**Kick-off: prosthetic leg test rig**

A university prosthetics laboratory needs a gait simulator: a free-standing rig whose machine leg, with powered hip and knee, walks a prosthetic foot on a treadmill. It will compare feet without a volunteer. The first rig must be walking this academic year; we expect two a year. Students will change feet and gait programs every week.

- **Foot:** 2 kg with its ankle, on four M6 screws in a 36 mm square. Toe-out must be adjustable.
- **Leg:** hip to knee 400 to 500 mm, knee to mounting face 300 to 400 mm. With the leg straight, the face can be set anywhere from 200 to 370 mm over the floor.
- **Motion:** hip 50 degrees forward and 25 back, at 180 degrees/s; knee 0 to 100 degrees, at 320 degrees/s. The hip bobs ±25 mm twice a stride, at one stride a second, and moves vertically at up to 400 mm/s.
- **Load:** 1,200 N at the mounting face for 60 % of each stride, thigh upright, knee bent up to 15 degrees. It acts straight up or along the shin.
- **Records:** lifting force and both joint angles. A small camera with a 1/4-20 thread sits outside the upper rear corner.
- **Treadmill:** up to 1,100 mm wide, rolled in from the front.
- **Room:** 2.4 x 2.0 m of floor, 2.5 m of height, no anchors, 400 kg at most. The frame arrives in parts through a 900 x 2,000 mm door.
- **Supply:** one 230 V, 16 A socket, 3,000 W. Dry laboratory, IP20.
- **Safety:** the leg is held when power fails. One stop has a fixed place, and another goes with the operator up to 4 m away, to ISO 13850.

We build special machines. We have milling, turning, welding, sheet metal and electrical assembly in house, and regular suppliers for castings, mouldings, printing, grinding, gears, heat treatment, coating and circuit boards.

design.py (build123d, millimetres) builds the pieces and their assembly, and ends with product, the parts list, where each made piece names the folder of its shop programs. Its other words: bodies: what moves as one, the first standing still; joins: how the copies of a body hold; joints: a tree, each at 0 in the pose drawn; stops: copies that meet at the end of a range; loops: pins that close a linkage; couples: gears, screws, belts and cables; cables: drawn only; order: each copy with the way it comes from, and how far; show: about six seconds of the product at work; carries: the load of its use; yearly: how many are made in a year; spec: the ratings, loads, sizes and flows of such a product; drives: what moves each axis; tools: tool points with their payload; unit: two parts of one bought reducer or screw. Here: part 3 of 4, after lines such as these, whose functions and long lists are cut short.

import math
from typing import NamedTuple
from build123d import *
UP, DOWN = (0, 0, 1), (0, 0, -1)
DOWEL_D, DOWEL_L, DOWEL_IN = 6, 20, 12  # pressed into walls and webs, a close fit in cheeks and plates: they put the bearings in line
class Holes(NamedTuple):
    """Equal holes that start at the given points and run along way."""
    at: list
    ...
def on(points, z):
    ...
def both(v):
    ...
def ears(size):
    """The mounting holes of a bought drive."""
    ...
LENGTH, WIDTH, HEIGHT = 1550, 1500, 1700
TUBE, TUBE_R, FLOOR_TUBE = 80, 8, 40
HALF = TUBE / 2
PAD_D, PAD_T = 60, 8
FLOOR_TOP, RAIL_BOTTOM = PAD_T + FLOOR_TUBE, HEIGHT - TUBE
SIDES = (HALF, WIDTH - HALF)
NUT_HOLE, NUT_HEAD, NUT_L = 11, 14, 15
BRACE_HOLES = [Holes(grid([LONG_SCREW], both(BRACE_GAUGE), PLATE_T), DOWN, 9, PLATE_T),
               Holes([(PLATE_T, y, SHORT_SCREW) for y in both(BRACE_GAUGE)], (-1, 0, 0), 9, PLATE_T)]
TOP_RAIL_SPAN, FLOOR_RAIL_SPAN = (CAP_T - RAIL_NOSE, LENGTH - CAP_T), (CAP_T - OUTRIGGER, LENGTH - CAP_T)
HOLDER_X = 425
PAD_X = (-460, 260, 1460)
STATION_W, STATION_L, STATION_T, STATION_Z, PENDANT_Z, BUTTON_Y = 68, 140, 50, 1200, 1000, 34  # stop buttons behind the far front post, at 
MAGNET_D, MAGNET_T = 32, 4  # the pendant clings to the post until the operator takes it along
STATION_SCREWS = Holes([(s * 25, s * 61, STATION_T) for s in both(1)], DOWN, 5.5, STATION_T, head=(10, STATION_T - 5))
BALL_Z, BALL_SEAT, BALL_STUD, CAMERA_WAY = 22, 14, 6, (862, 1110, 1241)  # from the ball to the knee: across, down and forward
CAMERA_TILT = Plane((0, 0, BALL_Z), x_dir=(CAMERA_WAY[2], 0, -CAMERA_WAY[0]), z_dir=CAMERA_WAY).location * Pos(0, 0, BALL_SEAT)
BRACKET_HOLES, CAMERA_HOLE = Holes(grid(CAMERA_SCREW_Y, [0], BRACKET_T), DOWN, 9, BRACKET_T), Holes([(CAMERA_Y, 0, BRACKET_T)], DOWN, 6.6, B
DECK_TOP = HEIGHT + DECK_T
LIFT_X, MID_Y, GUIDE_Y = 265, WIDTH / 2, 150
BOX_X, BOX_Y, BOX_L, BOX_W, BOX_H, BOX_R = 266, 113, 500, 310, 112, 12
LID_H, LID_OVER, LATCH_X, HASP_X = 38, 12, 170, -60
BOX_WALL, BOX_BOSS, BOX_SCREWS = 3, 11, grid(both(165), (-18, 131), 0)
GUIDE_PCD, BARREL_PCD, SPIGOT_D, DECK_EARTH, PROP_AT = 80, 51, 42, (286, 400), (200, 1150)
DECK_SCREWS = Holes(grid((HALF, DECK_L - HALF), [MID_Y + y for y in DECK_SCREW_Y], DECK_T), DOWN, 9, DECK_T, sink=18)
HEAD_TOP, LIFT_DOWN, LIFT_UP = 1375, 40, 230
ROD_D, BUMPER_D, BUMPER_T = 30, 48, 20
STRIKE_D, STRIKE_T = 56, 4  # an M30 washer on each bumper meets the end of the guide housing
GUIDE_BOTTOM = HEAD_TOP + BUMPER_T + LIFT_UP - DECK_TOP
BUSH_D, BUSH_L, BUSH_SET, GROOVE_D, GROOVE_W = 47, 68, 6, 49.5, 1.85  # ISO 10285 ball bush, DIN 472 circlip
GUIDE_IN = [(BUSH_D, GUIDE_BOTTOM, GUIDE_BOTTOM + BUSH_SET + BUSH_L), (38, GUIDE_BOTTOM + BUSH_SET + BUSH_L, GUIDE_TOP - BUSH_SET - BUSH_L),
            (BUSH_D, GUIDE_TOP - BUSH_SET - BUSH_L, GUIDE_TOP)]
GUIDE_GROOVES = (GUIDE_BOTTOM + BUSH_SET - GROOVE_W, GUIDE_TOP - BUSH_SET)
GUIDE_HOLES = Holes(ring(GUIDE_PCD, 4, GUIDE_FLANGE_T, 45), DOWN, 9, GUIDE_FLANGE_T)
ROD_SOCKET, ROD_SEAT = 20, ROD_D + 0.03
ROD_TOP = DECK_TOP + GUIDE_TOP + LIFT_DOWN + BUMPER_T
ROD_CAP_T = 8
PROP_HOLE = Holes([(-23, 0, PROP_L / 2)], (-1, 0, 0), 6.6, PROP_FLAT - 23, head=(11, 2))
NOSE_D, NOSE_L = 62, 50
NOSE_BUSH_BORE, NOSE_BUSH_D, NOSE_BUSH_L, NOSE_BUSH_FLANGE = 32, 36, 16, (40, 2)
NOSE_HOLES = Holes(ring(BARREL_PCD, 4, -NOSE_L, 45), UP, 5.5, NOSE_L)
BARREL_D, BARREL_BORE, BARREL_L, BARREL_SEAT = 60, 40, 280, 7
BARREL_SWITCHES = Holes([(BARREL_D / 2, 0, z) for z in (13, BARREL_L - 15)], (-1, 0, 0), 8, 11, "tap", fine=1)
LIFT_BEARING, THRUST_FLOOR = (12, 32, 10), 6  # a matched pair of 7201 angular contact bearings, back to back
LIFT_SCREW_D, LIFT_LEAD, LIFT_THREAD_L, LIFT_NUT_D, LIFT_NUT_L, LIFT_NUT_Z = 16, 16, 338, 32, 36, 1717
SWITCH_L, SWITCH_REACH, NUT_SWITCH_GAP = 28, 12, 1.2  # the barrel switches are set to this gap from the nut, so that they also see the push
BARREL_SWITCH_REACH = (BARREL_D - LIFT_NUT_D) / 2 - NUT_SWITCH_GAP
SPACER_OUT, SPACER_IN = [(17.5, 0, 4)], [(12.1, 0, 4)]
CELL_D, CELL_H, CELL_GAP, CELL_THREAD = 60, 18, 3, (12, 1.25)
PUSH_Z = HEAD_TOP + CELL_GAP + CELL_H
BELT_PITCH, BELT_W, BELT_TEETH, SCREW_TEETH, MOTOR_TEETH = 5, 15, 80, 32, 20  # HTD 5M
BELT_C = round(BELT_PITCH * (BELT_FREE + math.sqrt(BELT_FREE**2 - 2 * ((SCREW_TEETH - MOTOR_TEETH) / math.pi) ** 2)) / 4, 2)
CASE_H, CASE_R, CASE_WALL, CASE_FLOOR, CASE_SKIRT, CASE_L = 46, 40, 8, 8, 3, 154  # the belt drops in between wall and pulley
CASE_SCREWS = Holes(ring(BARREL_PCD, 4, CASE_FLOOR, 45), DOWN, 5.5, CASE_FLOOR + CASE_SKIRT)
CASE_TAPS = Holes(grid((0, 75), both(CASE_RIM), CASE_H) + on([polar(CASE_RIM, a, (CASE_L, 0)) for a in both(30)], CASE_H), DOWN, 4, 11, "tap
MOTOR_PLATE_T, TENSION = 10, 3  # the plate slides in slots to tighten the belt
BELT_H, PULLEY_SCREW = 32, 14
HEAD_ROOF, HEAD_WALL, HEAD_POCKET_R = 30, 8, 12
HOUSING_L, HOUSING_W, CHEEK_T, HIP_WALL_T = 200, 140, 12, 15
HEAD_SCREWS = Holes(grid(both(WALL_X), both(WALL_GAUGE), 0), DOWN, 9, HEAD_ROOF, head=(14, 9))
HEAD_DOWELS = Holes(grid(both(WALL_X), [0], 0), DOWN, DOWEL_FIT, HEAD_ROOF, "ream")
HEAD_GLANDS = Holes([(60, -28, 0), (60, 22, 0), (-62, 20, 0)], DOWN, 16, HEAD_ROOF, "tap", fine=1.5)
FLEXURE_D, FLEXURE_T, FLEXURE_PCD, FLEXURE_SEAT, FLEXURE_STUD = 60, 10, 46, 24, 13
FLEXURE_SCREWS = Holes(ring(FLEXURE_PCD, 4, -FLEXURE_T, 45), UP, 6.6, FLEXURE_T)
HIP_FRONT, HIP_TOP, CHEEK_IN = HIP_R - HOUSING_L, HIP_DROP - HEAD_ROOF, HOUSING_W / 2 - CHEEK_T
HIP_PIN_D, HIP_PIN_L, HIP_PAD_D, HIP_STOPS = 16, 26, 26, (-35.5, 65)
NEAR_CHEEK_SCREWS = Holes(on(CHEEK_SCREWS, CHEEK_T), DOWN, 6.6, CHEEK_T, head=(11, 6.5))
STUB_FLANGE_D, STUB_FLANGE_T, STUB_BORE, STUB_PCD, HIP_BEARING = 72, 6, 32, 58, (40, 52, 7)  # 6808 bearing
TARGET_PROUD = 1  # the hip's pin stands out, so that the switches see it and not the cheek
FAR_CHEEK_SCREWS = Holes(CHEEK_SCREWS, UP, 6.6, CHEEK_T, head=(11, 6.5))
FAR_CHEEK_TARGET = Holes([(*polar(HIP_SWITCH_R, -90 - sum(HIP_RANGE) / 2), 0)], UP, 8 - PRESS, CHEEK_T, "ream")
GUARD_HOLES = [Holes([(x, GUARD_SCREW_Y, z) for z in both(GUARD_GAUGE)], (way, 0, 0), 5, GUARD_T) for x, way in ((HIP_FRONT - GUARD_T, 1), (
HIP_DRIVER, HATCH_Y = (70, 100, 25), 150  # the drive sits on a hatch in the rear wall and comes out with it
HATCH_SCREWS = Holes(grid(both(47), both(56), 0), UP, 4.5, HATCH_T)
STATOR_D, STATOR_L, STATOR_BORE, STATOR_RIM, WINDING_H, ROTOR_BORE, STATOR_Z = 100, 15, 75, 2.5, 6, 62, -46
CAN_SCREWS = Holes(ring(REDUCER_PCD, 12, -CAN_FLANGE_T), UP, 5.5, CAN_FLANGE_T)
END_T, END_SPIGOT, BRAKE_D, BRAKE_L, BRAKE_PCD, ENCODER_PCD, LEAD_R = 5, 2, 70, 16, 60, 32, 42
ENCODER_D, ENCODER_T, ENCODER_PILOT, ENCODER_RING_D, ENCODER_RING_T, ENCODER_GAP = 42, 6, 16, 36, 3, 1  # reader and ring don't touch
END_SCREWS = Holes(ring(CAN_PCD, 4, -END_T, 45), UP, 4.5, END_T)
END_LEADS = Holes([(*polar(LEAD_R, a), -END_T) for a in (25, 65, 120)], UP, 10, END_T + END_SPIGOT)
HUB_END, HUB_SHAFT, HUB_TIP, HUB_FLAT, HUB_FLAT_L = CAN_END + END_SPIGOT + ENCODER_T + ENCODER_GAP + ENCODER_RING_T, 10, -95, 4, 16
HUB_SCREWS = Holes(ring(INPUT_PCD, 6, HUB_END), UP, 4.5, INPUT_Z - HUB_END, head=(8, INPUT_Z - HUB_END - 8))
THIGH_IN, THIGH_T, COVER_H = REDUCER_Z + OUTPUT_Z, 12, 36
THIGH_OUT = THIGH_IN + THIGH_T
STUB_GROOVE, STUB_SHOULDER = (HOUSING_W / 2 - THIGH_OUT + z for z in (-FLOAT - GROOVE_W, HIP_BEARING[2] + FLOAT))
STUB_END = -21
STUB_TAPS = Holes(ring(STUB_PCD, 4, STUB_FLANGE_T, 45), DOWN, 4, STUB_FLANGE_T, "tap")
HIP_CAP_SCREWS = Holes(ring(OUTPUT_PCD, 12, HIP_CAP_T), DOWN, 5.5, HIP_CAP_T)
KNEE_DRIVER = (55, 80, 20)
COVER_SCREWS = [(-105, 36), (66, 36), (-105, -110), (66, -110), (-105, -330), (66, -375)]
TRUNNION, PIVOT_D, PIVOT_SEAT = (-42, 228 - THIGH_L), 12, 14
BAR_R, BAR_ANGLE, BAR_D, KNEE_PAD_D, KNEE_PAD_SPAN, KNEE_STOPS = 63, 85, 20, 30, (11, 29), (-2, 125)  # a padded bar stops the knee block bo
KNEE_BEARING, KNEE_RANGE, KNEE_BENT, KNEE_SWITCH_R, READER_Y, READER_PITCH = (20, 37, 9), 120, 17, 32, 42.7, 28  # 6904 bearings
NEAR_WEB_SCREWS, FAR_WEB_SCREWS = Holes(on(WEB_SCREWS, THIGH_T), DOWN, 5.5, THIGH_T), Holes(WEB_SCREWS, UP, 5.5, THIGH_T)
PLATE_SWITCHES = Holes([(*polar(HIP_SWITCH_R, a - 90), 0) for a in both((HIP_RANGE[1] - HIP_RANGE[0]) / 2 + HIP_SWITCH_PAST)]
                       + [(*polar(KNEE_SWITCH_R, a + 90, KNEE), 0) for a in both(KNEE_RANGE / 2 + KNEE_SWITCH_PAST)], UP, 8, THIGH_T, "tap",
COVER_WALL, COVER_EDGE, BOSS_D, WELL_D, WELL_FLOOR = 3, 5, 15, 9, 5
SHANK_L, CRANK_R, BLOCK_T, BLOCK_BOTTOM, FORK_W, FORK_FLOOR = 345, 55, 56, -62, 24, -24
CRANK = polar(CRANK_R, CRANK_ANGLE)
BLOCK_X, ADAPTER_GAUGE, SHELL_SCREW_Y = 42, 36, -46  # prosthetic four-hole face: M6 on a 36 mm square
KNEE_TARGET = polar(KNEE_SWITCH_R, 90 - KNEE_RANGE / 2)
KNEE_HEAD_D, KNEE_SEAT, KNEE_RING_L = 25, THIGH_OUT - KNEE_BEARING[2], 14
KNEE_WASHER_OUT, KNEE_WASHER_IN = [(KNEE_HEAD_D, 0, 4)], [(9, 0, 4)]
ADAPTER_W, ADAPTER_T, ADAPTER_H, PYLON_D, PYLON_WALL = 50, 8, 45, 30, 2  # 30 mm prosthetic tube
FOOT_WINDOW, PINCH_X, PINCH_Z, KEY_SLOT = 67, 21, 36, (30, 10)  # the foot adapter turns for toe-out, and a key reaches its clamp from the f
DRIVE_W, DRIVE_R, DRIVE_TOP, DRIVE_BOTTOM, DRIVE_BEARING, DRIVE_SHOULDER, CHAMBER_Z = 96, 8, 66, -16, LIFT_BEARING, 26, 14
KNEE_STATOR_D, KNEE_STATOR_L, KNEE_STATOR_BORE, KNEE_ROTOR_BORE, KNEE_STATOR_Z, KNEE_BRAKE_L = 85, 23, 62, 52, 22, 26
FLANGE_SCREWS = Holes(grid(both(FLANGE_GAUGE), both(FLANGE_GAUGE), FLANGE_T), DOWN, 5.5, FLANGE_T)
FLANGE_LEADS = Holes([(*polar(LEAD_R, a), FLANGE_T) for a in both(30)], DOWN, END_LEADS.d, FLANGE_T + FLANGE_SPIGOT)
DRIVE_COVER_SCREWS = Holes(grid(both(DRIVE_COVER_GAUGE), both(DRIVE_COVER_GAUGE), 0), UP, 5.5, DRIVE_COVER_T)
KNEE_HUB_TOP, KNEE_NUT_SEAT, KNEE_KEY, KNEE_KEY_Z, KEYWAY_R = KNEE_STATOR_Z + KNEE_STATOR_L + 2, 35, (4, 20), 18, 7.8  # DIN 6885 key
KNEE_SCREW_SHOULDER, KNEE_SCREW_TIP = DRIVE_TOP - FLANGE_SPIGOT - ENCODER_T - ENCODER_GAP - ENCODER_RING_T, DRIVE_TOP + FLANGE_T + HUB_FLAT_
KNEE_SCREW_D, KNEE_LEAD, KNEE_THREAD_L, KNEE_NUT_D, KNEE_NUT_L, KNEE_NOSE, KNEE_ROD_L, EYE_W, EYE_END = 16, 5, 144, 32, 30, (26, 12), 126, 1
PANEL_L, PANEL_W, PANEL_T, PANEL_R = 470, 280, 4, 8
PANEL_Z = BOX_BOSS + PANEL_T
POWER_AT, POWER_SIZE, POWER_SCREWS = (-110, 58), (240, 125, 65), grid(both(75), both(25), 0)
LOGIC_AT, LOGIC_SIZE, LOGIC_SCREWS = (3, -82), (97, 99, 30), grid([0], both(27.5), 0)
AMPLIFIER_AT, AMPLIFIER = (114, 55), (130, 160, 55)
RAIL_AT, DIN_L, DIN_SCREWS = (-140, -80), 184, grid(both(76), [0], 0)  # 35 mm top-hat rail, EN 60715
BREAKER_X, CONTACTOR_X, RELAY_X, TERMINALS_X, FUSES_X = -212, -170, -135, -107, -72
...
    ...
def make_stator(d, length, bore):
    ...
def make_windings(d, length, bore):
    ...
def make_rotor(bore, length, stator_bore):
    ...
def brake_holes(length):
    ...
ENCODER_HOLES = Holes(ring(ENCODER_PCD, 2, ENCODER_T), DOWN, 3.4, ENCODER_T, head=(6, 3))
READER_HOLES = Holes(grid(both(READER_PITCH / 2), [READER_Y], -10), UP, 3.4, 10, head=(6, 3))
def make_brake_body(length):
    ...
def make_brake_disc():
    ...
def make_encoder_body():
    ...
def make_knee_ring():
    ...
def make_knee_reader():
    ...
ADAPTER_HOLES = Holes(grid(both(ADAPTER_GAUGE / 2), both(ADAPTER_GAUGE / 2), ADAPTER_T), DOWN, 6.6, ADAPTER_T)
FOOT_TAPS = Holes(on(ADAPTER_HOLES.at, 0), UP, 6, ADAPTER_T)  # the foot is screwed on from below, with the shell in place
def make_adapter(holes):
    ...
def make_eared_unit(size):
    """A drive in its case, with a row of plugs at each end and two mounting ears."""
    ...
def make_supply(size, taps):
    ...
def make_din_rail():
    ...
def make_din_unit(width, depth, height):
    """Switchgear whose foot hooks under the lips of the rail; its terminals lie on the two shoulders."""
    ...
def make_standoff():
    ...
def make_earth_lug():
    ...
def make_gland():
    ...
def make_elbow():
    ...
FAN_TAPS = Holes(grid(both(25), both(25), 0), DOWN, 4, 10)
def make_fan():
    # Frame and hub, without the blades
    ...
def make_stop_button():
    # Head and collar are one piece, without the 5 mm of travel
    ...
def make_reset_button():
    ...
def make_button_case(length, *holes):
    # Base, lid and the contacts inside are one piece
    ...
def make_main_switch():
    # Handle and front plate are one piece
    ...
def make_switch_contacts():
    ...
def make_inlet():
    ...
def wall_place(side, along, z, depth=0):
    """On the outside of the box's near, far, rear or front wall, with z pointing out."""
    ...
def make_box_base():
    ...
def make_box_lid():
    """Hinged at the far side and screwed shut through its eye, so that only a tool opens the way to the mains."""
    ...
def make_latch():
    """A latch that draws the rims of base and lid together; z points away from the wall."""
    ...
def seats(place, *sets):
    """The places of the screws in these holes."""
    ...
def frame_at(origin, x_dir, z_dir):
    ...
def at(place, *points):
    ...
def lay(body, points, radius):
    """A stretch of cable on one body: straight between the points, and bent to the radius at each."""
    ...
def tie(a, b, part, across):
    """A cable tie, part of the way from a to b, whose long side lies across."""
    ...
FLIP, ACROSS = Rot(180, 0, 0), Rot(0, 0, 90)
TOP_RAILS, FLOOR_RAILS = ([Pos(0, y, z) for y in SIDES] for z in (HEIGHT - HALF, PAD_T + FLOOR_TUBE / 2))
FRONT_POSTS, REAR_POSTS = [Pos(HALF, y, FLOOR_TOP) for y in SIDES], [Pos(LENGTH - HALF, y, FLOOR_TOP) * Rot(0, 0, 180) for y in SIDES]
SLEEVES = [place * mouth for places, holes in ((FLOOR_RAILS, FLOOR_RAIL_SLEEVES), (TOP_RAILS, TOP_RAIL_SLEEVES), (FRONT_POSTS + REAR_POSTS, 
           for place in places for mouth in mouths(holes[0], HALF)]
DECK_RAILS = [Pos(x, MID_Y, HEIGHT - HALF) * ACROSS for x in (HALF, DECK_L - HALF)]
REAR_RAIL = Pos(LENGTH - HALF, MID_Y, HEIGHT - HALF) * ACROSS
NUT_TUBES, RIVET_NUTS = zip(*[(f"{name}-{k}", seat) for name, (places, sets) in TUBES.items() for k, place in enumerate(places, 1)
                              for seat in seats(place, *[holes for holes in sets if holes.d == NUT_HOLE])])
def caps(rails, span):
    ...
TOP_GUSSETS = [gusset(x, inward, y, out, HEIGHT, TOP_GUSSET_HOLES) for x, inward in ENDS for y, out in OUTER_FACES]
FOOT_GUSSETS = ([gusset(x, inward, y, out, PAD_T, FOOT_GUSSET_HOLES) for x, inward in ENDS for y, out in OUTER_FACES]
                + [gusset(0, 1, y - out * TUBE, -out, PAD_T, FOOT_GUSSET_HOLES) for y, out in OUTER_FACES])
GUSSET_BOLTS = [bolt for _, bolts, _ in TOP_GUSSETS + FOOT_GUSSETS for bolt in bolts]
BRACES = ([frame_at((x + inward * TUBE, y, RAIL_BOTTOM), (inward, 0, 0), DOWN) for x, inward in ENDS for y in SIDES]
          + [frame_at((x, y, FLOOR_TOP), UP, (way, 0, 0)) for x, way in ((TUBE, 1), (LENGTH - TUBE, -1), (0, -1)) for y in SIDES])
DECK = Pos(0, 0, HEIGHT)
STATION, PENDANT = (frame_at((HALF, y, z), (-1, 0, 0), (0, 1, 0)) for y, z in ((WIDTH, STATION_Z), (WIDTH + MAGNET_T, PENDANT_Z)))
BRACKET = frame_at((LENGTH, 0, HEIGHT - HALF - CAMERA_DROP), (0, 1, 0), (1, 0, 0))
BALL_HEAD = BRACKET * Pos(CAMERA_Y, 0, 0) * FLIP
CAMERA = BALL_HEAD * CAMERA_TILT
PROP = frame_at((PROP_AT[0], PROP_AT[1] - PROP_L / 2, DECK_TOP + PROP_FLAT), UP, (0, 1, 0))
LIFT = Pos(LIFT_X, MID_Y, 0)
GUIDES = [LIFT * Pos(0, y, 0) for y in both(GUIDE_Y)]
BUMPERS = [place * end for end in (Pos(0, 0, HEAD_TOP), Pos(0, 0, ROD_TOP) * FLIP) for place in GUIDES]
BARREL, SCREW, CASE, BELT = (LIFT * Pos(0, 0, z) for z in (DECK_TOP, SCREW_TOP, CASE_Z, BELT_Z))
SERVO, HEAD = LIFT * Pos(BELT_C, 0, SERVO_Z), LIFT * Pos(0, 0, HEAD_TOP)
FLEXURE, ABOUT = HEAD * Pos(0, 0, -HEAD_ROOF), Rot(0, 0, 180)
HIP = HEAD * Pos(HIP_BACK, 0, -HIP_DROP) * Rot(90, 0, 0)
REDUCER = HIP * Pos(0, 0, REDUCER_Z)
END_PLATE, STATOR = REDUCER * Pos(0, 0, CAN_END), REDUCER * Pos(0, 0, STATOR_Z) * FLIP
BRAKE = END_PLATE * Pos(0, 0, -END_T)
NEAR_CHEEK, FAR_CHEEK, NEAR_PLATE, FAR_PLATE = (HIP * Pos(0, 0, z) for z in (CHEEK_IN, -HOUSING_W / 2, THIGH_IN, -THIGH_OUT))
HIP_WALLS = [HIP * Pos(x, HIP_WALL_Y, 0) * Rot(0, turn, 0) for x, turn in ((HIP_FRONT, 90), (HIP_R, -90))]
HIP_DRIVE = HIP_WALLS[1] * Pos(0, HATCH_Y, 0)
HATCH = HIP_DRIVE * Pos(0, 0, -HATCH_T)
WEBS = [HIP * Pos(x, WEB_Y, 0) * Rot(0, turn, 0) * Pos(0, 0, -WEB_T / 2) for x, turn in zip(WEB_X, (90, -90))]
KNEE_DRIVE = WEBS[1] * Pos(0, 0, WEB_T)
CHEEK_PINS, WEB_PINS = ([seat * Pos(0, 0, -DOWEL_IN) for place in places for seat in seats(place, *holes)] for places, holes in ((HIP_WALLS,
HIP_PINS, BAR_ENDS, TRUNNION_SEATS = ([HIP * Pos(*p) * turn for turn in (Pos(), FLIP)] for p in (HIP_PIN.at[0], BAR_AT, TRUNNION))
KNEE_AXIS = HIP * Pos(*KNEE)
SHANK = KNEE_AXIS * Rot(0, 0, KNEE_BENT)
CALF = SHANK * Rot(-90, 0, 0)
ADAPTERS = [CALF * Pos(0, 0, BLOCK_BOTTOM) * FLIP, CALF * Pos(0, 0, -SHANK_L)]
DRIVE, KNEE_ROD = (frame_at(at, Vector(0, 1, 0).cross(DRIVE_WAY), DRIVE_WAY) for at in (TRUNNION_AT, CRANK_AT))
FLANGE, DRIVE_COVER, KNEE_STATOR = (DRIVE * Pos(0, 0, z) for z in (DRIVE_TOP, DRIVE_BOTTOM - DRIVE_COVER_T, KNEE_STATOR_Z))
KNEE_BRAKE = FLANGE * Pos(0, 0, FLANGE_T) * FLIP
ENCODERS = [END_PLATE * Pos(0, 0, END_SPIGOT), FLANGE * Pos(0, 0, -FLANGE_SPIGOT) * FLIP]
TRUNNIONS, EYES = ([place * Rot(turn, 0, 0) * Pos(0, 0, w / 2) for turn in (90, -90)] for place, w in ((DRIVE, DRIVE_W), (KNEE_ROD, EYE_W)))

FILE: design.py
LIFT_BEARINGS = [SCREW * Pos(0, 0, k * LIFT_BEARING[2]) for k in range(2)]
DRIVE_BEARINGS = [DRIVE * Pos(0, 0, DRIVE_BOTTOM + k * DRIVE_BEARING[2]) for k in range(2)]
KNEE_BEARINGS = [KNEE_AXIS * turn * Pos(0, 0, KNEE_SEAT) for turn in (Pos(), FLIP)]
BOX = Pos(BOX_X, BOX_Y, DECK_TOP)
PANEL = BOX * Pos(0, 0, PANEL_Z)
BOARD, DIN_RAIL = PANEL * Pos(*BOARD_AT, STANDOFF_H), PANEL * Pos(*RAIL_AT)
POWER, LOGIC, AMPLIFIER_PLACE = PANEL * Pos(*POWER_AT), PANEL * Pos(*LOGIC_AT), PANEL * Pos(*AMPLIFIER_AT) * ACROSS
ELBOW = BOX * wall_place("near", ELBOW_X, ELBOW_Z) * Rot(0, 0, 180 - ELBOW_TILT)
FAN, MAIN_SWITCH = BOX * wall_place("far", FAN_X, FAN_Z, BOX_WALL), BOX * wall_place("rear", SWITCH_Y, SIDE_Z)
HASP = BOX * Pos(HASP_X, HASP_Y, BOX_H)
BOX_GLANDS = [BOX * wall_place("far", x, GLAND_Z) for x in GLAND_X]
CLIPS = [BOX * wall_place("near", -142, 44) * Rot(0, 0, 15), BOX * wall_place("front", 27, 56) * Rot(0, 0, -14)]
HARNESS_SIDE, HARNESS_CORNER, LOOP_R = 4.5, (4, -58, 1728), 400  # the two cables lie so far to each side of their middle line
HANGING_LOOP = [(-34, 236, 1690), (-50, 151, 1605), (-50, 46, 1470), (-28, -30, 1386), (66, -44, 1348), (200, -42, 1332), (322, -38, 1388), (440, -36, 1525),
                (478, -34, 1692), (565, -34, 1692), (565, -34, 1600), (505, -34, 1600)]
LOOP_LINE = [(Vector(p), Vector(way)) for _, p, way in lay("frame", at(CLIPS[1], (-10, 0, 14), (-115, 0, 14)) + at(Pos(), *HANGING_LOOP), LOOP_R)]

WALL_TIES = [*[tie(*at(CLIPS[0], (40, 0, 14), (-40, 0, 14)), part, UP) for part in (0.15, 0.85)], tie(Vector(HARNESS_CORNER), *at(CLIPS[1], (40, 0, 14)), 0.7, UP)]
LOOP_TIES = [tie(p, p + way, 0, (1, -1, 1)) for p, way in (LOOP_LINE[k] for k in (5, 10, 11))]
EARTH_STUDS = [Pos(*DECK_EARTH, DECK_TOP), PANEL * Pos(*PANEL_EARTH) * Rot(0, 0, 180)]
BEHIND_WALL = Pos(0, 0, -BOX_WALL) * FLIP


def ear_seats(place, size):
    return [place * Pos(x, y, EAR_T) for x, y, _ in ears(size)]


# Each set of cap screws: thread, length, places. All on the lift and the leg go in with medium thread locker.
SCREWS = {
    "Gusset bolt": (12, 25, GUSSET_BOLTS),
    "Brace screw": (8, 22, [s for place in BRACES for s in seats(place, *BRACE_HOLES)]),
    "Bracket screw": (8, 22, seats(BRACKET, BRACKET_HOLES)),
    "Camera screw": (CAMERA_D, CAMERA_SCREW_L, seats(BRACKET, CAMERA_HOLE)),
    "Station screw": (5, 12, seats(STATION, STATION_SCREWS)),
    "Prop screw": (6, 16, seats(PROP, PROP_HOLE)),
    "Guide screw": (8, 22, [s for place in GUIDES for s in seats(place * Pos(0, 0, DECK_TOP), GUIDE_HOLES)]),
    "Rod screw": (10, 25, [place * Pos(0, 0, ROD_TOP + ROD_CAP_T) for place in GUIDES] + [place * Pos(0, 0, HEAD_TOP - HEAD_ROOF) * FLIP for place in GUIDES]),
    "Nose screw": (5, 70, seats(LIFT * Pos(0, 0, HEIGHT), NOSE_HOLES)),
    "Case screw": (5, 45, seats(CASE, CASE_SCREWS)),
    "Plate screw": (4, 20, seats(CASE * Pos(0, 0, MOTOR_PLATE_T), CASE_TAPS)),
    "Servo screw": (5, 16, seats(SERVO, SERVO_HOLES)),
    "Cell screw": (6, 25, seats(FLEXURE, FLEXURE_SCREWS)),
    "Head screw": (8, 35, seats(HEAD, HEAD_SCREWS)),
    "Cheek screw": (6, 16, seats(NEAR_CHEEK, NEAR_CHEEK_SCREWS) + seats(FAR_CHEEK, FAR_CHEEK_SCREWS)),
    "Guard screw": (4, 8, seats(HIP, *GUARD_HOLES)),
    "Hip drive screw": (4, 6, ear_seats(HIP_DRIVE, HIP_DRIVER)),
    "Hatch screw": (4, 10, seats(HATCH, HATCH_SCREWS)),
    "Reducer screw": (5, 30, seats(REDUCER, CAN_SCREWS)),
    "End screw": (4, 12, seats(END_PLATE, END_SCREWS)),
    "Brake screw": (4, 16, seats(BRAKE, brake_holes(BRAKE_L)) + seats(KNEE_BRAKE, brake_holes(KNEE_BRAKE_L))),
    "Encoder screw": (3, 8, [s for place in ENCODERS for s in seats(place, ENCODER_HOLES)]),
    "Stub screw": (4, 12, [FAR_CHEEK * Pos(p) for p in on(STUB_TAPS.at, CHEEK_T)]),
    "Hub screw": (4, 12, seats(REDUCER, HUB_SCREWS)),
    "Output screw": (5, 22, seats(HIP * Pos(0, 0, THIGH_OUT), HIP_CAP_SCREWS)),
    "Web screw": (5, 20, seats(NEAR_PLATE, NEAR_WEB_SCREWS) + seats(FAR_PLATE, FAR_WEB_SCREWS)),
    "Cover screw": (4, 14, [HIP * Pos(*p) * turn * Pos(0, 0, THIGH_OUT + WELL_FLOOR) for turn in (Pos(), FLIP) for p in COVER_SCREWS]),
    "Reader screw": (3, 14, seats(KNEE_AXIS * Pos(0, 0, THIGH_IN), READER_HOLES)),
    "Knee drive screw": (4, 8, ear_seats(KNEE_DRIVE, KNEE_DRIVER)),
    "Flange screw": (5, 16, seats(FLANGE, FLANGE_SCREWS) + seats(DRIVE_COVER, DRIVE_COVER_SCREWS)),
    "Shaft screw": (8, 20, [KNEE_AXIS * FLIP * Pos(0, 0, THIGH_OUT + KNEE_WASHER_OUT[0][2])]),
    "Adapter screw": (6, 20, seats(ADAPTERS[0], ADAPTER_HOLES)),
    "Pinch screw": (5, 16, [place * frame_at((PINCH_X, 8, PINCH_Z), (1, 0, 0), (0, 1, 0)) for place in ADAPTERS]),
    "Shell screw": (4, 12, [SHANK * Pos(0, SHELL_SCREW_Y) * turn * Pos(0, 0, BLOCK_T / 2 + WELL_FLOOR) for turn in (Pos(), FLIP)]),
    "Box screw": (6, 25, seats(BOX * Pos(0, 0, BOX_BOSS), PANEL_SCREWS)),
    "Supply screw": (4, 8, seats(POWER * Pos(0, 0, -PANEL_T), POWER_TAPS)),
    "Logic screw": (3, 8, seats(LOGIC * Pos(0, 0, -PANEL_T), LOGIC_TAPS)),
    "Panel screw": (4, 6, ear_seats(AMPLIFIER_PLACE, AMPLIFIER) + [DIN_RAIL * Pos(p) for p in on(DIN_SCREWS, 1)]),
    "Earth screw": (4, 6, [place * Pos(0, 0, LUG_T) for place in EARTH_STUDS]),
    "Board screw": (3, 6, seats(BOARD, BOARD_HOLES)),
    "Fan screw": (4, 12, [FAN * Pos(p) for p in on(FAN_TAPS.at, BOX_WALL)]),
    "Lid screw": (6, 25, [HASP * Pos(0, 0, 14)]),
}


def copies(piece, places):
    return [piece.moved(place) for place in places]


def screws(name):
    m, length, places = SCREWS[name]
    return copies(make_screw(m, length), places)


if __name__ == "__main__":
    screw_phase = 90 - math.degrees(BELT_SLANT) + 180 / SCREW_TEETH
    motor_phase = 90 - math.degrees(BELT_SLANT + (BELT_PITCH / 2 - BELT_RUN) / pitch_r(MOTOR_TEETH))
    encoder_ring = hoop(HUB_SHAFT + 0.02, ENCODER_RING_D, ENCODER_T + ENCODER_GAP, ENCODER_T + ENCODER_GAP + ENCODER_RING_T)
    assembly = Compound(children=[
        *copies(make_floor_rail(), FLOOR_RAILS),  # Floor rail
        Pos(LENGTH - HALF, MID_Y, PAD_T + FLOOR_TUBE / 2) * ACROSS * make_floor_cross_rail(),  # Floor cross rail-1
        *copies(make_floor_cap(), caps(FLOOR_RAILS, FLOOR_RAIL_SPAN)),  # Floor cap
        *copies(make_pad(), [Pos(x, y, 0) for y in SIDES for x in PAD_X]),  # Pad
        *copies(make_front_post(), FRONT_POSTS),  # Front post
        *copies(make_rear_post(), REAR_POSTS),  # Rear post
        *copies(make_top_rail(), TOP_RAILS),  # Top rail
        *copies(make_cross_rail(), DECK_RAILS),  # Cross rail
        REAR_RAIL * make_rear_rail(),  # Rear rail-1
        *copies(make_top_cap(), caps(TOP_RAILS, TOP_RAIL_SPAN)),  # Top cap
        *copies(make_sleeve(), SLEEVES),  # Sleeve
        *copies(make_rivet_nut(), RIVET_NUTS),  # Rivet nut
        *copies(make_top_gusset(), [g[0] for g in TOP_GUSSETS]),  # Top gusset
        *copies(make_foot_gusset(), [g[0] for g in FOOT_GUSSETS]),  # Foot gusset
        *copies(make_brace(), BRACES),  # Brace
        DECK * make_deck(),  # Deck-1
        *copies(make_deck_screw(), seats(DECK, DECK_SCREWS)),  # Deck screw
        BRACKET * make_camera_bracket(),  # Camera bracket-1
        BALL_HEAD * make_ball_head(),  # Ball head-1
        CAMERA * make_camera(),  # Camera-1
        STATION * make_button_case(STATION_L, STATION_SCREWS),  # Stop station-1
        STATION * Pos(0, BUTTON_Y, STATION_T) * make_stop_button(),  # Stop button-1
        STATION * Pos(0, -BUTTON_Y, STATION_T) * make_reset_button(),  # Reset button-1
        PENDANT * make_button_case(STATION_W),  # Pendant-1
        PENDANT * hoop(5, MAGNET_D, -MAGNET_T, 0),  # Pendant magnet-1
        PENDANT * Pos(0, 0, STATION_T) * make_stop_button(),  # Pendant stop button-1
        Pos(HOLDER_X, HALF, RAIL_BOTTOM) * make_cable_holder(),  # Cable holder-1
        *copies(make_guide_housing(), [place * Pos(0, 0, DECK_TOP) for place in GUIDES]),  # Guide housing
        *copies(hoop(ROD_D + 0.04, BUSH_D, 0, BUSH_L), [place * Pos(0, 0, DECK_TOP + z) for place in GUIDES for z in (GUIDE_BOTTOM + BUSH_SET, GUIDE_IN[2][1])]),  # Ball bush
        *copies(make_circlip(), [place * Pos(0, 0, DECK_TOP + z + 0.05) for place in GUIDES for z in GUIDE_GROOVES]),  # Circlip
        *copies(make_guide_rod(), [place * Pos(0, 0, HEAD_TOP - ROD_SOCKET) for place in GUIDES]),  # Guide rod
        *copies(make_rod_cap(), [place * Pos(0, 0, ROD_TOP) for place in GUIDES]),  # Rod cap
        PROP * make_lift_prop(),  # Lift prop-1
        *copies(hoop(ROD_D - 0.8, BUMPER_D, 0, BUMPER_T - STRIKE_T), BUMPERS),  # Bumper
        *copies(hoop(ROD_D + 1, STRIKE_D, BUMPER_T - STRIKE_T, BUMPER_T), BUMPERS),  # Strike washer
        LIFT * Pos(0, 0, HEIGHT) * make_nose(),  # Nose-1
        LIFT * Pos(0, 0, HEIGHT - NOSE_L) * FLIP * make_flanged_bush(NOSE_BUSH_BORE + 0.1, NOSE_BUSH_D + 0.06, NOSE_BUSH_L, *NOSE_BUSH_FLANGE),  # Nose bush-1
        BARREL * make_barrel(),  # Barrel-1
        *copies(make_switch(BARREL_SWITCH_REACH), seats(BARREL, BARREL_SWITCHES)),  # Barrel switch
        *copies(make_switch(SWITCH_REACH), seats(FAR_PLATE, PLATE_SWITCHES)),  # Limit switch
        BARREL * Pos(0, 0, BARREL_L) * make_thrust_housing(),  # Thrust housing-1
        *copies(make_outer_ring(*LIFT_BEARING), LIFT_BEARINGS),  # Lift outer ring
        *copies(make_inner_ring(*LIFT_BEARING), LIFT_BEARINGS),  # Lift inner ring
        SCREW * ABOUT * make_lift_screw(),  # Lift screw-1
        CASE * make_screw_spacer(),  # Screw spacer-1
        CASE * Pos(0, 0, SPACER_OUT[0][2]) * make_lock_nut(LIFT_BEARING[0], 19, 8),  # Lift lock nut-1
        SCREW * Pos(0, 0, -LIFT_THREAD_L - 10) * make_screw_guide(),  # Screw guide-1
        SCREW * Pos(0, 0, -LIFT_THREAD_L - 11) * make_guide_clip(),  # Guide clip-1
        LIFT * Pos(0, 0, LIFT_NUT_Z) * make_ball_nut(LIFT_SCREW_D, LIFT_NUT_D, LIFT_NUT_L, 24, 11),  # Lift nut-1
        LIFT * Pos(0, 0, PUSH_Z) * make_push_tube(),  # Push tube-1
        HEAD * Pos(0, 0, CELL_GAP) * make_load_cell(),  # Load cell-1
        FLEXURE * make_cell_flexure(),  # Cell flexure-1
        CASE * make_belt_case(),  # Belt case-1
        CASE * Pos(0, 0, CASE_H) * make_motor_plate(),  # Motor plate-1
        BELT * ABOUT * make_pulley(SCREW_TEETH, 10, 3, screw_phase, -1),  # Screw pulley-1
        SCREW * ABOUT * Pos(3.2, 0, 48) * make_key(3, 22),  # Screw key-1
        BELT * Pos(BELT_C, 0, 0) * make_pulley(MOTOR_TEETH, 16, 5, motor_phase, 1),  # Motor pulley-1
        SERVO * Pos(5, 0, -19) * make_key(5, 26),  # Motor key-1
        *copies(make_set_screw(), [BELT * place * Rot(0, 90, 0) for place in (ABOUT * Pos(11.2, 0, -PULLEY_SCREW), Pos(BELT_C + 15, 0, PULLEY_SCREW))]),  # Set screw
        BELT * make_belt(),  # Belt-1
        SERVO * make_servo_case(),  # Lift motor-1
        SERVO * make_servo_shaft(),  # Lift motor shaft-1
        HEAD * make_head(),  # Head-1
        *copies(make_dowel(DOWEL_D, 2 * DOWEL_IN), seats(HEAD * Pos(0, 0, -HEAD_ROOF - DOWEL_IN), HEAD_DOWELS)),  # Head dowel
        *copies(make_gland(), seats(HEAD, HEAD_GLANDS) + BOX_GLANDS),  # Gland
        NEAR_CHEEK * make_near_cheek(),  # Near cheek-1
        FAR_CHEEK * make_far_cheek(),  # Far cheek-1
        HIP_WALLS[0] * make_hip_wall(),  # Hip wall-1
        HIP_WALLS[1] * make_hatch_wall(),  # Hatch wall-1
        *copies(make_dowel(DOWEL_D, DOWEL_L), CHEEK_PINS),  # Cheek dowel
        *copies(make_dowel(HIP_PIN_D, HIP_PIN_L), [place * Pos(0, 0, CHEEK_IN) for place in HIP_PINS]),  # Hip stop pin
        *copies(hoop(HIP_PIN_D - 0.6, HIP_PAD_D, HOUSING_W / 2, THIGH_OUT - 1), HIP_PINS),  # Hip pad
        HATCH * make_hip_hatch(),  # Hip hatch-1
        HIP * make_hip_guard(),  # Hip guard-1
        HIP_DRIVE * make_eared_unit(HIP_DRIVER),  # Hip drive-1
        REDUCER * make_reducer_housing(),  # Reducer housing-1
        REDUCER * make_reducer_output(),  # Reducer output-1
        REDUCER * make_reducer_input(),  # Reducer input-1
        REDUCER * make_motor_can(),  # Motor can-1
        STATOR * make_stator(STATOR_D, STATOR_L, STATOR_BORE),  # Hip stator-1
        STATOR * make_windings(STATOR_D, STATOR_L, STATOR_BORE),  # Hip windings-1
        STATOR * make_rotor(ROTOR_BORE, STATOR_L, STATOR_BORE),  # Hip rotor-1
        REDUCER * make_rotor_hub(),  # Rotor hub-1
        END_PLATE * make_end_plate(),  # End plate-1
        *copies(make_cable_bush(7.6, END_LEADS.d, END_LEADS.depth), seats(END_PLATE, END_LEADS)),  # Lead bush
        ENCODERS[0] * make_encoder_body(),  # Hip encoder-1
        ENCODERS[0] * encoder_ring,  # Hip encoder ring-1
        BRAKE * make_brake_body(BRAKE_L),  # Hip brake-1
        BRAKE * make_brake_disc(),  # Hip brake disc-1
        FAR_CHEEK * make_hip_stub(),  # Hip stub-1
        FAR_CHEEK * Pos(0, 0, STUB_FLANGE_T) * make_cable_bush(29, STUB_BORE, STUB_FLANGE_T - STUB_END),  # Stub bush-1
        FAR_CHEEK * Pos(0, 0, STUB_GROOVE + 0.05) * make_stub_clip(),  # Stub clip-1
        FAR_CHEEK * Pos(FAR_CHEEK_TARGET.at[0]) * Pos(0, 0, -TARGET_PROUD) * make_dowel(8, CHEEK_T),  # Hip target-1
        FAR_PLATE * make_outer_ring(*HIP_BEARING),  # Hip outer ring-1
        FAR_PLATE * make_inner_ring(*HIP_BEARING),  # Hip inner ring-1
        HIP * Pos(0, 0, THIGH_OUT) * make_hip_cap(),  # Hip cap-1
        NEAR_PLATE * make_near_plate(),  # Near plate-1
        FAR_PLATE * make_far_plate(),  # Far plate-1
        *copies(make_thigh_web(), WEBS),  # Thigh web
        *copies(make_dowel(DOWEL_D, DOWEL_L), WEB_PINS),  # Web dowel
        BAR_ENDS[0] * make_stop_bar(),  # Stop bar-1
        *copies(hoop(BAR_D - 0.6, KNEE_PAD_D, *KNEE_PAD_SPAN), BAR_ENDS),  # Knee pad
        HIP * Pos(0, 0, THIGH_OUT) * make_near_cover(),  # Near cover-1
        FAR_PLATE * make_far_cover(),  # Far cover-1
        KNEE_DRIVE * make_eared_unit(KNEE_DRIVER),  # Knee drive-1
        *copies(make_trunnion(), TRUNNIONS),  # Trunnion
        DRIVE * make_drive_body(),  # Drive body-1
        *copies(make_flanged_bush(PIVOT_D + 0.05, PIVOT_SEAT + 0.05, 9, 20, 1), [place * Pos(0, 0, THIGH_IN) * FLIP for place in TRUNNION_SEATS] + EYES),  # Pivot bush
        FLANGE * make_motor_flange(),  # Motor flange-1
        DRIVE_COVER * make_bearing_cover(),  # Bearing cover-1
        KNEE_STATOR * make_stator(KNEE_STATOR_D, KNEE_STATOR_L, KNEE_STATOR_BORE),  # Knee stator-1
        KNEE_STATOR * make_windings(KNEE_STATOR_D, KNEE_STATOR_L, KNEE_STATOR_BORE),  # Knee windings-1
        KNEE_STATOR * make_rotor(KNEE_ROTOR_BORE, KNEE_STATOR_L, KNEE_STATOR_BORE),  # Knee rotor-1
        DRIVE * make_knee_hub(),  # Knee hub-1
        DRIVE * KNEE_KEY_AT * make_key(*KNEE_KEY),  # Knee key-1
        ENCODERS[1] * make_encoder_body(),  # Screw encoder-1
        ENCODERS[1] * encoder_ring,  # Screw encoder ring-1
        *copies(make_cable_bush(7.6, FLANGE_LEADS.d, FLANGE_LEADS.depth), seats(FLANGE, FLANGE_LEADS)),  # Flange bush
        KNEE_BRAKE * make_brake_body(KNEE_BRAKE_L),  # Knee brake-1
        KNEE_BRAKE * make_brake_disc(),  # Knee brake disc-1
        *copies(make_outer_ring(*DRIVE_BEARING), DRIVE_BEARINGS),  # Drive outer ring
        *copies(make_inner_ring(*DRIVE_BEARING), DRIVE_BEARINGS),  # Drive inner ring
        DRIVE * make_knee_screw(),  # Knee screw-1
        DRIVE * Pos(0, 0, KNEE_NUT_SEAT) * make_lock_nut(DRIVE_BEARING[0], 19, 8),  # Knee lock nut-1
        KNEE_ROD * Pos(0, 0, KNEE_ROD_L) * make_ball_nut(KNEE_SCREW_D, KNEE_NUT_D, KNEE_NUT_L, *KNEE_NOSE),  # Knee nut-1
        KNEE_ROD * make_knee_rod(),  # Knee rod-1
        SHANK * make_knee_block(),  # Knee block-1
        SHANK * Pos(*CRANK, 0.5 - BLOCK_T / 2) * make_dowel(PIVOT_D, BLOCK_T - 1),  # Crank pin-1
        SHANK * Pos(*KNEE_TARGET, 2 - THIGH_IN) * make_dowel(8, 55),  # Knee target-1
        SHANK * make_knee_shaft(),  # Knee shaft-1
        SHANK * FLIP * Pos(0, 0, THIGH_OUT) * make_knee_washer(),  # Knee washer-1
        SHANK * Pos(0, 0, BLOCK_T / 2) * make_near_spacer(),  # Near spacer-1
        SHANK * Pos(0, 0, -KNEE_SEAT) * make_far_spacer(),  # Far spacer-1
        *copies(make_outer_ring(*KNEE_BEARING), KNEE_BEARINGS),  # Knee outer ring
        *copies(make_inner_ring(*KNEE_BEARING), KNEE_BEARINGS),  # Knee inner ring
        SHANK * Pos(0, 0, KNEE_SEAT - KNEE_RING_L) * make_knee_ring(),  # Knee encoder ring-1
        KNEE_AXIS * Pos(0, 0, THIGH_IN) * make_knee_reader(),  # Knee encoder reader-1
        ADAPTERS[0] * make_adapter(ADAPTER_HOLES),  # Tube adapter-1
        ADAPTERS[1] * make_adapter(FOOT_TAPS),  # Foot adapter-1
        ADAPTERS[1] * Pos(0, 0, ADAPTER_T) * make_pylon(),  # Pylon-1
        CALF * make_shank_shell(),  # Shank shell-1
        BOX * make_box_base(),  # Box base-1
        BOX * Pos(0, 0, BOX_H) * make_box_lid(),  # Box lid-1
        *copies(make_latch(), [BOX * wall_place("near", x, BOX_H, -LID_OVER) for x in both(LATCH_X)]),  # Latch
        *copies(make_dowel(*HINGE_PIN), [BOX * Pos(x - HINGE_PIN[1] / 2, HINGE_Y, BOX_H) * Rot(0, 90, 0) for x in both(LATCH_X)]),  # Hinge pin
        HASP * Pos(0, 0, -4) * FLIP * make_lock_nut(6, 10, 5.2),  # Lid nut-1
        BOX * Pos(0, 0, BOX_BOSS) * make_mounting_plate(),  # Mounting plate-1
        POWER * make_supply(POWER_SIZE, POWER_TAPS),  # Power supply-1

        LOGIC * make_supply(LOGIC_SIZE, LOGIC_TAPS),  # Logic supply-1
        AMPLIFIER_PLACE * make_eared_unit(AMPLIFIER),  # Lift drive-1
        DIN_RAIL * make_din_rail(),  # DIN rail-1
        PANEL * Pos(BREAKER_X, RAIL_AT[1]) * make_din_unit(36, 82, 74),  # Breaker-1
        PANEL * Pos(CONTACTOR_X, RAIL_AT[1]) * make_din_unit(45, 70, 64),  # Contactor-1
        PANEL * Pos(RELAY_X, RAIL_AT[1]) * make_din_unit(22.5, 90, 74),  # Safety relay-1
        PANEL * Pos(TERMINALS_X, RAIL_AT[1]) * make_din_unit(31, 60, 48),  # Terminal block-1
        PANEL * Pos(FUSES_X, RAIL_AT[1]) * make_din_unit(36, 80, 64),  # Fuse holder-1
        *copies(make_earth_lug(), EARTH_STUDS),  # Earth lug
        *copies(make_standoff(), [PANEL * Pos(p) for p in on(PANEL_TAPS[1].at, 0)]),  # Standoff
        BOARD * make_controller_board(),  # Controller board-1
        FAN * make_fan(),  # Fan-1
        MAIN_SWITCH * make_main_switch(),  # Main switch-1
        MAIN_SWITCH * make_switch_contacts(),  # Switch contacts-1
        MAIN_SWITCH * BEHIND_WALL * make_lock_nut(22, 26, 5),  # Switch nut-1
        BOX * wall_place("rear", INLET_Y, SIDE_Z) * make_inlet(),  # Mains inlet-1
        *copies(make_lock_nut(16, 20, 5), [place * BEHIND_WALL for place in BOX_GLANDS]),  # Gland nut
        ELBOW * make_elbow(),  # Elbow gland-1
        ELBOW * BEHIND_WALL * make_lock_nut(25, 32, 6),  # Elbow nut-1
        *copies(make_cable_clip(), CLIPS),  # Cable clip
        *copies(make_cable_tie(19), WALL_TIES),  # Cable tie
        *copies(make_cable_tie(26), LOOP_TIES),  # Loop tie
        *screws("Gusset bolt"),  # Gusset bolt
        *screws("Brace screw"),  # Brace screw
        *screws("Bracket screw"),  # Bracket screw
        *screws("Camera screw"),  # Camera screw
        *screws("Station screw"),  # Station screw
        *screws("Prop screw"),  # Prop screw
        *screws("Guide screw"),  # Guide screw
        *screws("Rod screw"),  # Rod screw
        *screws("Nose screw"),  # Nose screw
        *screws("Case screw"),  # Case screw
        *screws("Plate screw"),  # Plate screw
        *screws("Servo screw"),  # Servo screw
        *screws("Cell screw"),  # Cell screw
        *screws("Head screw"),  # Head screw
        *screws("Cheek screw"),  # Cheek screw
        *screws("Guard screw"),  # Guard screw
        *screws("Hip drive screw"),  # Hip drive screw
        *screws("Hatch screw"),  # Hatch screw
        *screws("Reducer screw"),  # Reducer screw
        *screws("End screw"),  # End screw
        *screws("Brake screw"),  # Brake screw
        *screws("Encoder screw"),  # Encoder screw
        *screws("Stub screw"),  # Stub screw
        *screws("Hub screw"),  # Hub screw
        *screws("Output screw"),  # Output screw
        *screws("Web screw"),  # Web screw
        *screws("Cover screw"),  # Cover screw
        *screws("Reader screw"),  # Reader screw
        *screws("Knee drive screw"),  # Knee drive screw
        *screws("Flange screw"),  # Flange screw
        *screws("Shaft screw"),  # Shaft screw
        *screws("Adapter screw"),  # Adapter screw
        *screws("Pinch screw"),  # Pinch screw
        *screws("Shell screw"),  # Shell screw
        *screws("Box screw"),  # Box screw
        *screws("Supply screw"),  # Supply screw
        *screws("Logic screw"),  # Logic screw
        *screws("Panel screw"),  # Panel screw
        *screws("Earth screw"),  # Earth screw
        *screws("Board screw"),  # Board screw
        *screws("Fan screw"),  # Fan screw
        *screws("Lid screw"),  # Lid screw
    ])


# ---- The product ----
def each(name, *numbers):
    return [f"{name}-{n}" for n in (numbers or range(1, len(SCREWS[name][2]) + 1))]


def one(*names):
    return [f"{name}-1" for name in names]


def every(*names):
    return [copy for name in names for copy in each(name)]


def spot(place, *xyz):
    return [round(v, 3) + 0 for v in (place * Pos(*xyz)).position]


def toward(place, *xyz):
    return [round(a - b, 3) + 0 for a, b in zip(spot(place, *xyz), spot(place, 0, 0, 0))]


def thread(male, d, pitch, z0, z1):
    return {"male": male, "d": d, "pitch": pitch, "from": [0, 0, z0], "to": [0, 0, z1]}


def tapped(holes):
    return [{"male": False, "d": holes.d, "pitch": holes.pitch, "from": list(p), "to": list(Vector(p) + Vector(holes.way) * holes.depth)} for p in holes.at]


def made(material, finish, *names):
    return {name: {"folder": name.lower().replace(" ", "_"), "material": material, "finish": finish} for name in names}


def bought(what, material, finish, grams, *threads, **more):
    return {"bought": what, "material": material, "finish": finish, "grams": grams, **({"threads": list(threads)} if threads else {}), **more}


def bearing(name, what, grams):
    return {f"{name} outer ring": bought(what, "bearing steel", "bright steel", 0.7 * grams), f"{name} inner ring": bought(what, "bearing steel", "bright steel", 0.3 * grams)}


BEIGE, BLACK, GREY = "#d3c8ae paint", "#1e222b anodised", "#cfd1d2 plastic"
STEEL, ALUMINIUM = "mild steel S235", "aluminium 6061-T6"
LIFT_SET = f"ball screw and nut 16 x 16, thread {LIFT_THREAD_L} long, 7.1 kN, round nut with M24 x 1.5 nose"
KNEE_SET = f"ball screw and nut 16 x 5, thread {KNEE_THREAD_L} long, 12 kN, round nut with M26 x 1.5 nose"
THRUST_PAIR = "angular contact ball bearing 7201 B 2RS, 12 x 32 x 10, one of a matched back-to-back pair with light preload"
SERVO_UNIT = "AC servo motor 230 V 750 W, 2.39 N m, 3000 rpm, 80 flange, with 24 V holding brake and 17 bit encoder"
REDUCER_UNIT = "strain wave reducer, high-torque hollow unit 32, 100 to 1, 178 N m, 433 N m peak, bore 36"
HIP_MOTOR = "frameless torque motor 100 x 15, bore 62, 48 V, 2.4 N m at 20 A, 6 N m peak, 3400 rpm, Hall sensors"
KNEE_MOTOR = "frameless brushless motor 85 x 23, bore 52, 48 V, 2 N m at 20 A, 5 N m peak, 4200 rpm"
BRAKE_UNIT, KNEE_BRAKE_UNIT = "spring-applied brake 2 N m, 24 V 9 W, bore 10, 70 x 16", "spring-applied brake 4 N m, 24 V 12 W, bore 10, 70 x 26"
ENCODER_UNIT = "inductive encoder ring and reader 42, bore 10, absolute multi-turn 19 bit, 5 V, gap 1 +-0.4"
KNEE_ENCODER = "magnetic encoder ring and reader 51, bore 20, absolute 18 bit"
LEG_DRIVE = "brushless servo drive 48 V, 20 A, 50 A peak, CANopen, with safe torque off, brake output, limit switch inputs, shunt regulator"
STATION_UNIT = "control station 68 x 140 with latching emergency stop mushroom, 2 NC, reset button and two glands, 24 V"
PENDANT_UNIT = "emergency stop pendant, latching mushroom, 2 NC, 24 V, with a holding magnet and 5 m coiled lead"
SWITCH_UNIT, BUSH_STRIP = "rotary main switch for a 22 mm hole, 2 pole, 230 V 20 A, lockable", "mild steel strip with sintered bronze and PTFE lining"
PINCH_TAP = tapped(Holes([(PINCH_X, -1, PINCH_Z)], (0, -1, 0), 5, 7))

PIECES = {
    **made(STEEL, BEIGE, "Floor rail", "Floor cross rail", "Floor cap", "Front post", "Rear post", "Top rail", "Cross rail", "Rear rail", "Top cap", "Sleeve",
           "Top gusset", "Foot gusset", "Brace", "Deck"),
    **made(STEEL, "black paint", "Camera bracket"),
    **made(ALUMINIUM, "#77787a hard anodised", "Guide housing", "Nose", "Barrel", "Thrust housing", "Belt case", "Motor plate"),
    **made(ALUMINIUM, "aluminium", "Rod cap", "Motor can", "End plate", "Hip cap", "Pylon"),
    **made(ALUMINIUM, "#b0202a paint", "Lift prop"),
    **made(ALUMINIUM, BLACK, "Head", "Near cheek", "Far cheek", "Hip wall", "Hatch wall", "Hip hatch", "Near plate", "Far plate", "Thigh web", "Drive body", "Motor flange",
           "Near spacer", "Far spacer"),
    **made(STEEL, "blackened steel", "Bearing cover"),
    **made("aluminium 7075-T6", BLACK, "Knee block"),
    **made("aluminium 7075-T6", "aluminium", "Rotor hub", "Knee hub"),
    **made("aluminium 5052-H32", BLACK, "Hip guard"),
    **made("aluminium 5052-H32", "aluminium", "Mounting plate"),
    **made("hardened shaft steel", "bright steel", "Guide rod"),
    **made("steel C45", "chrome", "Push tube"),
    **made("steel C45", "blackened steel", "Screw spacer", "Hip stub", "Trunnion", "Knee rod", "Knee washer", "Stop bar"),
    **made("alloy steel 42CrMo4", "zinc steel", "Knee shaft"),
    **made("alloy steel 42CrMo4", "blackened steel", "Cell flexure"),
    **made("acetal (POM)", "black plastic", "Screw guide"),
    **made("PA12", "#20242e plastic", "Near cover", "Far cover", "Shank shell"),
    **made("FR4", "green", "Controller board"),
    **{name: {"bought": f"ISO4762 M{m}x{length}", "finish": "zinc steel" if name in ("Gusset bolt", "Brace screw") else "blackened steel"} for name, (m, length, _) in SCREWS.items()},
    "Deck screw": {"bought": "ISO10642 M8x25"},
    "Rivet nut": bought("blind rivet nut M8, countersunk head, sheet 3-5.5, steel", "steel", "zinc steel", 6.5, thread(False, 8, 1.25, 8 - NUT_L, -NUT_L)),
    "Set screw": {"bought": "ISO4026 M4x5"},
    "Guide clip": {"bought": "DIN6799 7"},
    "Head dowel": {"bought": "ISO2338 6x24"},
    "Cheek dowel": {"bought": "ISO2338 6x20"},
    "Web dowel": {"bought": "ISO2338 6x20"},
    "Hinge pin": {"bought": "ISO2338 4x50"},
    "Lid nut": {"bought": "ISO4032 M6"},
    "Hip target": {"bought": "ISO2338 8x12"},
    "Knee target": {"bought": "ISO2338 8x55"},
    "Crank pin": bought("hardened dowel pin ISO 8734 12 m6 x 55", "bearing steel", "ground steel", 48),
    "Hip stop pin": bought("hardened dowel pin ISO 8734 16 m6 x 26", "bearing steel", "blackened steel", 41),
    "Hip pad": bought("polyurethane bumper ring 16 x 26 x 13, 95 Shore A", "TPU", "black rubber", 6),
    "Knee pad": bought("polyurethane bumper ring 20 x 30 x 18, 95 Shore A", "TPU", "black rubber", 9),
    "Pad": bought("machine foot 60 x 8, rubber faced, M8 stud, 200 kg", "steel", "black rubber", 90, thread(True, 8, 1.25, PAD_T, PAD_T + 16)),
    "Camera": bought("wireless bullet camera 24 V 2 W with trigger input, 1/4-20 mount", "aluminium", "black paint", 60, thread(False, CAMERA_D, CAMERA_PITCH, 0, 8)),
    "Ball head": bought("miniature ball head with lock, 1/4-20 tapped base and 1/4-20 stud", "aluminium", "black paint", 30, thread(False, CAMERA_D, CAMERA_PITCH, 0, 8),
                        {"male": True, "d": CAMERA_D, "pitch": CAMERA_PITCH, "from": spot(CAMERA_TILT, 0, 0, 0), "to": spot(CAMERA_TILT, 0, 0, BALL_STUD)}),
    "Camera screw": bought("socket cap screw 1/4-20 UNC x 1/2", "alloy steel", "blackened steel", 5.5, thread(True, CAMERA_D, CAMERA_PITCH, -CAMERA_SCREW_L, 0)),
    "Cable holder": bought("cable guide with M8 stud, 24 bore", "PA6", "black plastic", 30, thread(True, 8, 1.25, 0, 16)),
    "Cable clip": bought("adhesive cable tie mount with tie", "PA6", "black plastic", 3),
    **{name: bought("cable tie 4.8 x 150", "PA6", "black plastic", 0.6, flexible=True) for name in ("Cable tie", "Loop tie")},
    "Ball bush": bought("self-aligning linear ball bush 30 x 47 x 68, high capacity, sealed, 5500 N", "bearing steel", "ground steel", 220),
    "Circlip": bought("internal circlip DIN 472 47 x 1.75", "spring steel", "blackened steel", 6, flexible=True),
    "Stub clip": bought("shaft circlip DIN 471 40 x 1.75, groove 37.5 x 1.85", "spring steel", "blackened steel", 6, flexible=True),
    "Bumper": bought("polyurethane bumper ring 30 x 48 x 16", "TPU", "#d8d2bc plastic", 21),
    "Strike washer": bought("plain washer ISO 7089 M30, 31 x 56 x 4", "steel", "zinc steel", 54),
    "Nose bush": bought("flanged dry-running polymer bush 32 x 36 x 16, flange 40", "PA6-GF30", "dark grey plastic", 6),
    "Pivot bush": bought("flanged composite bush 12 x 14 x 9, flange 20", BUSH_STRIP, "tin-plated steel", 4),
    "Lead bush": bought("nylon snap-in cable bush for a 10 mm hole", "PA6", "black plastic", 0.3),
    "Flange bush": bought("nylon snap-in cable bush for a 10 mm hole, 8 long", "PA6", "black plastic", 0.3),
    "Stub bush": bought("nylon snap-in cable bush for a 32 mm hole, 27 long", "PA6", "black plastic", 4),
    # The lower barrel switch sees nut and push tube until 10 mm before the bumper; the upper one sees the nut from 8 mm before it.
    "Barrel switch": bought("inductive proximity switch M8 x 1, 24 V, 4 mm range, with lock nut", "brass", "nickel", 14, thread(True, 8, 1, -BARREL_SWITCH_REACH, 0)),
    "Limit switch": bought("inductive proximity switch M8 x 1, flush, 24 V, 3 mm range, with lock nut", "brass", "nickel", 14, thread(True, 8, 1, -SWITCH_REACH, 0)),
    **bearing("Lift", THRUST_PAIR, 36),
    **bearing("Hip", "ball bearing 6808 2RS, 40 x 52 x 7", 33),
    **bearing("Drive", THRUST_PAIR, 36),
    **bearing("Knee", "ball bearing 6904 2RS, 20 x 37 x 9", 37),
    "Lift screw": bought(LIFT_SET, "bearing steel", "bright steel", 560, thread(True, LIFT_SCREW_D, LIFT_LEAD, -LIFT_THREAD_L, 0), thread(True, 12, 1, 21, 34)),
    "Lift nut": bought(LIFT_SET, "bearing steel", "grey steel", 190, thread(False, LIFT_SCREW_D, LIFT_LEAD, 0, LIFT_NUT_L), thread(True, 24, 1.5, -11, 0)),
    "Knee screw": bought(KNEE_SET, "bearing steel", "bright steel", 290, thread(True, KNEE_SCREW_D, KNEE_LEAD, DRIVE_BOTTOM - KNEE_THREAD_L, DRIVE_BOTTOM),
                         thread(True, 12, 1, KNEE_NUT_SEAT - 3, KNEE_SCREW_SHOULDER)),
    "Knee nut": bought(KNEE_SET, "bearing steel", "grey steel", 165, thread(False, KNEE_SCREW_D, KNEE_LEAD, 0, KNEE_NUT_L), thread(True, KNEE_NOSE[0], 1.5, -KNEE_NOSE[1], 0)),
    **{f"{axis} lock nut": bought("self-locking bearing nut M12 x 1", "steel", "blackened steel", 13, thread(False, 12, 1, 0, 8)) for axis in ("Lift", "Knee")},
    "Load cell": bought("tension and compression load cell 5 kN, 60 x 18, M20 x 1.5 stud, M12 x 1.25 base, compensated for 30 N m of torque and bending, with amplifier",
                        "alloy steel", "#b0202a paint", 300, thread(True, 20, 1.5, CELL_H, CELL_H + 11), thread(False, *CELL_THREAD, 0, FLEXURE_STUD + 2)),
    "Screw pulley": bought("timing pulley HTD 5M, 32 teeth, 15 mm belt, bore 10, keyway", "aluminium 6061", "aluminium", 105, *tapped(Holes([(12.5, 0, -PULLEY_SCREW)], (-1, 0, 0), 4, 6))),
    "Motor pulley": bought("timing pulley HTD 5M, 20 teeth, 15 mm belt, bore 16, keyway", "steel", "blackened steel", 105, *tapped(Holes([(15.5, 0, PULLEY_SCREW)], (-1, 0, 0), 4, 5))),
    "Screw key": bought("parallel key DIN 6885 A 3 x 3 x 22", "steel C45", "bright steel", 1.5),
    "Motor key": bought("parallel key DIN 6885 A 5 x 5 x 26", "steel C45", "bright steel", 5),
    "Knee key": bought("parallel key DIN 6885 A 4 x 4 x 20", "steel C45", "bright steel", 2.4),
    "Belt": bought("timing belt round-tooth 5 mm, 15 wide, endless, 400 long, 80 teeth", "rubber", "black rubber", 20, flexible=True),
    "Lift motor": bought(SERVO_UNIT, "aluminium", "black paint", 3200),
    "Lift motor shaft": bought(SERVO_UNIT, "alloy steel", "bright steel", 115),
    "Reducer housing": bought(REDUCER_UNIT, "alloy steel", "grey steel", 3060),
    "Reducer output": bought(REDUCER_UNIT, "bearing steel", "bright steel", 900, *tapped(OUTPUT_TAPS)),
    "Reducer input": bought(REDUCER_UNIT, "alloy steel", "bright steel", 400, *tapped(INPUT_TAPS)),
    "Hip stator": bought(HIP_MOTOR, "laminated silicon steel", "steel", 255),
    "Hip windings": bought(HIP_MOTOR, "copper, potted", "copper", 255),
    "Hip rotor": bought(HIP_MOTOR, "steel ring with neodymium magnets", "nickel", 177),
    "Hip brake": bought(BRAKE_UNIT, "steel", "zinc steel", 300),
    "Hip brake disc": bought(BRAKE_UNIT, "steel", "grey steel", 45),
    **{f"{shaft} encoder": bought(ENCODER_UNIT, "PBT-GF30", "black plastic", 14) for shaft in ("Hip", "Screw")},
    **{f"{shaft} encoder ring": bought(ENCODER_UNIT, "aluminium", "aluminium", 7) for shaft in ("Hip", "Screw")},
    "Hip drive": bought(f"{LEG_DRIVE} and analogue input", "aluminium", "blue paint", 230),
    "Knee drive": bought(f"{LEG_DRIVE} and two encoder inputs", "aluminium", "black paint", 130),
    "Knee stator": bought(KNEE_MOTOR, "laminated silicon steel", "steel", 290),
    "Knee windings": bought(KNEE_MOTOR, "copper, potted", "copper", 200),
    "Knee rotor": bought(KNEE_MOTOR, "steel ring with neodymium magnets", "nickel", 155),
    "Knee brake": bought(KNEE_BRAKE_UNIT, "steel", "zinc steel", 540),
    "Knee brake disc": bought(KNEE_BRAKE_UNIT, "steel", "grey steel", 45),
    "Knee encoder ring": bought(KNEE_ENCODER, "stainless steel", "grey steel", 110),
    "Knee encoder reader": bought(KNEE_ENCODER, "zinc", "black paint", 35),
    "Tube adapter": bought("prosthetic tube clamp adapter 30 mm with four-hole flange", "aluminium 7075", "aluminium", 95, *PINCH_TAP),
    "Foot adapter": bought("prosthetic tube clamp adapter 30 mm with four-hole flange, tapped M6", "aluminium 7075", "aluminium", 95, *PINCH_TAP, *tapped(FOOT_TAPS)),
    "Box base": bought("electrical enclosure base 500 x 310 x 112", "PC-ABS V0", GREY, 1300),
    "Box lid": bought("electrical enclosure lid 524 x 334 x 38", "PC-ABS V0", GREY, 850),
    "Latch": bought("enclosure latch clip 48 wide", "PA6", "#dcdcd4 plastic", 18),
    "Power supply": bought("switched-mode power supply 48 V 2000 W, 42 A, in a vented case", "aluminium", "aluminium", 2000, *tapped(POWER_TAPS)),
    "Logic supply": bought("switched-mode power supply 24 V 75 W, 3.2 A, in a vented case", "aluminium", "aluminium", 250, *tapped(LOGIC_TAPS)),
    "Lift drive": bought("AC servo drive 230 V 750 W, step and direction input, quick stop input, safe torque off, brake output with varistor, braking resistor",
                         "aluminium", "dark grey plastic", 1100),
    "DIN rail": bought(f"top-hat rail 35 x 7.5, EN 60715, {DIN_L} long", "steel", "zinc steel", 58),
    "Breaker": bought("circuit breaker with 30 mA residual current trip, 2 pole, C16, 230 V", "PA6 V0", "white plastic", 230),
    "Contactor": bought("contactor, 3 pole, 20 A, mirror contact, 24 V coil", "PA6 V0", "grey plastic", 240),
    "Safety relay": bought("emergency stop safety relay, 2 channel, 24 V, monitored reset, 2 NO at once and 3 NO delayed 0.3 s", "PA6 V0", "yellow plastic", 190),
    "Fuse holder": bought("rail fuse holder with two 25 A fuses 10 x 38 and a return terminal, 48 V, 10 mm2", "PA6 V0", "white plastic", 130),
    "Terminal block": bought("double-deck rail terminal block, 8 way, with a 6 way earth block, 4 mm2", "PA6 V0", "grey plastic", 70),
    "Earth lug": bought("crimp ring lug M4 for 2.5 mm2, toothed", "copper", "tin", 1.5),
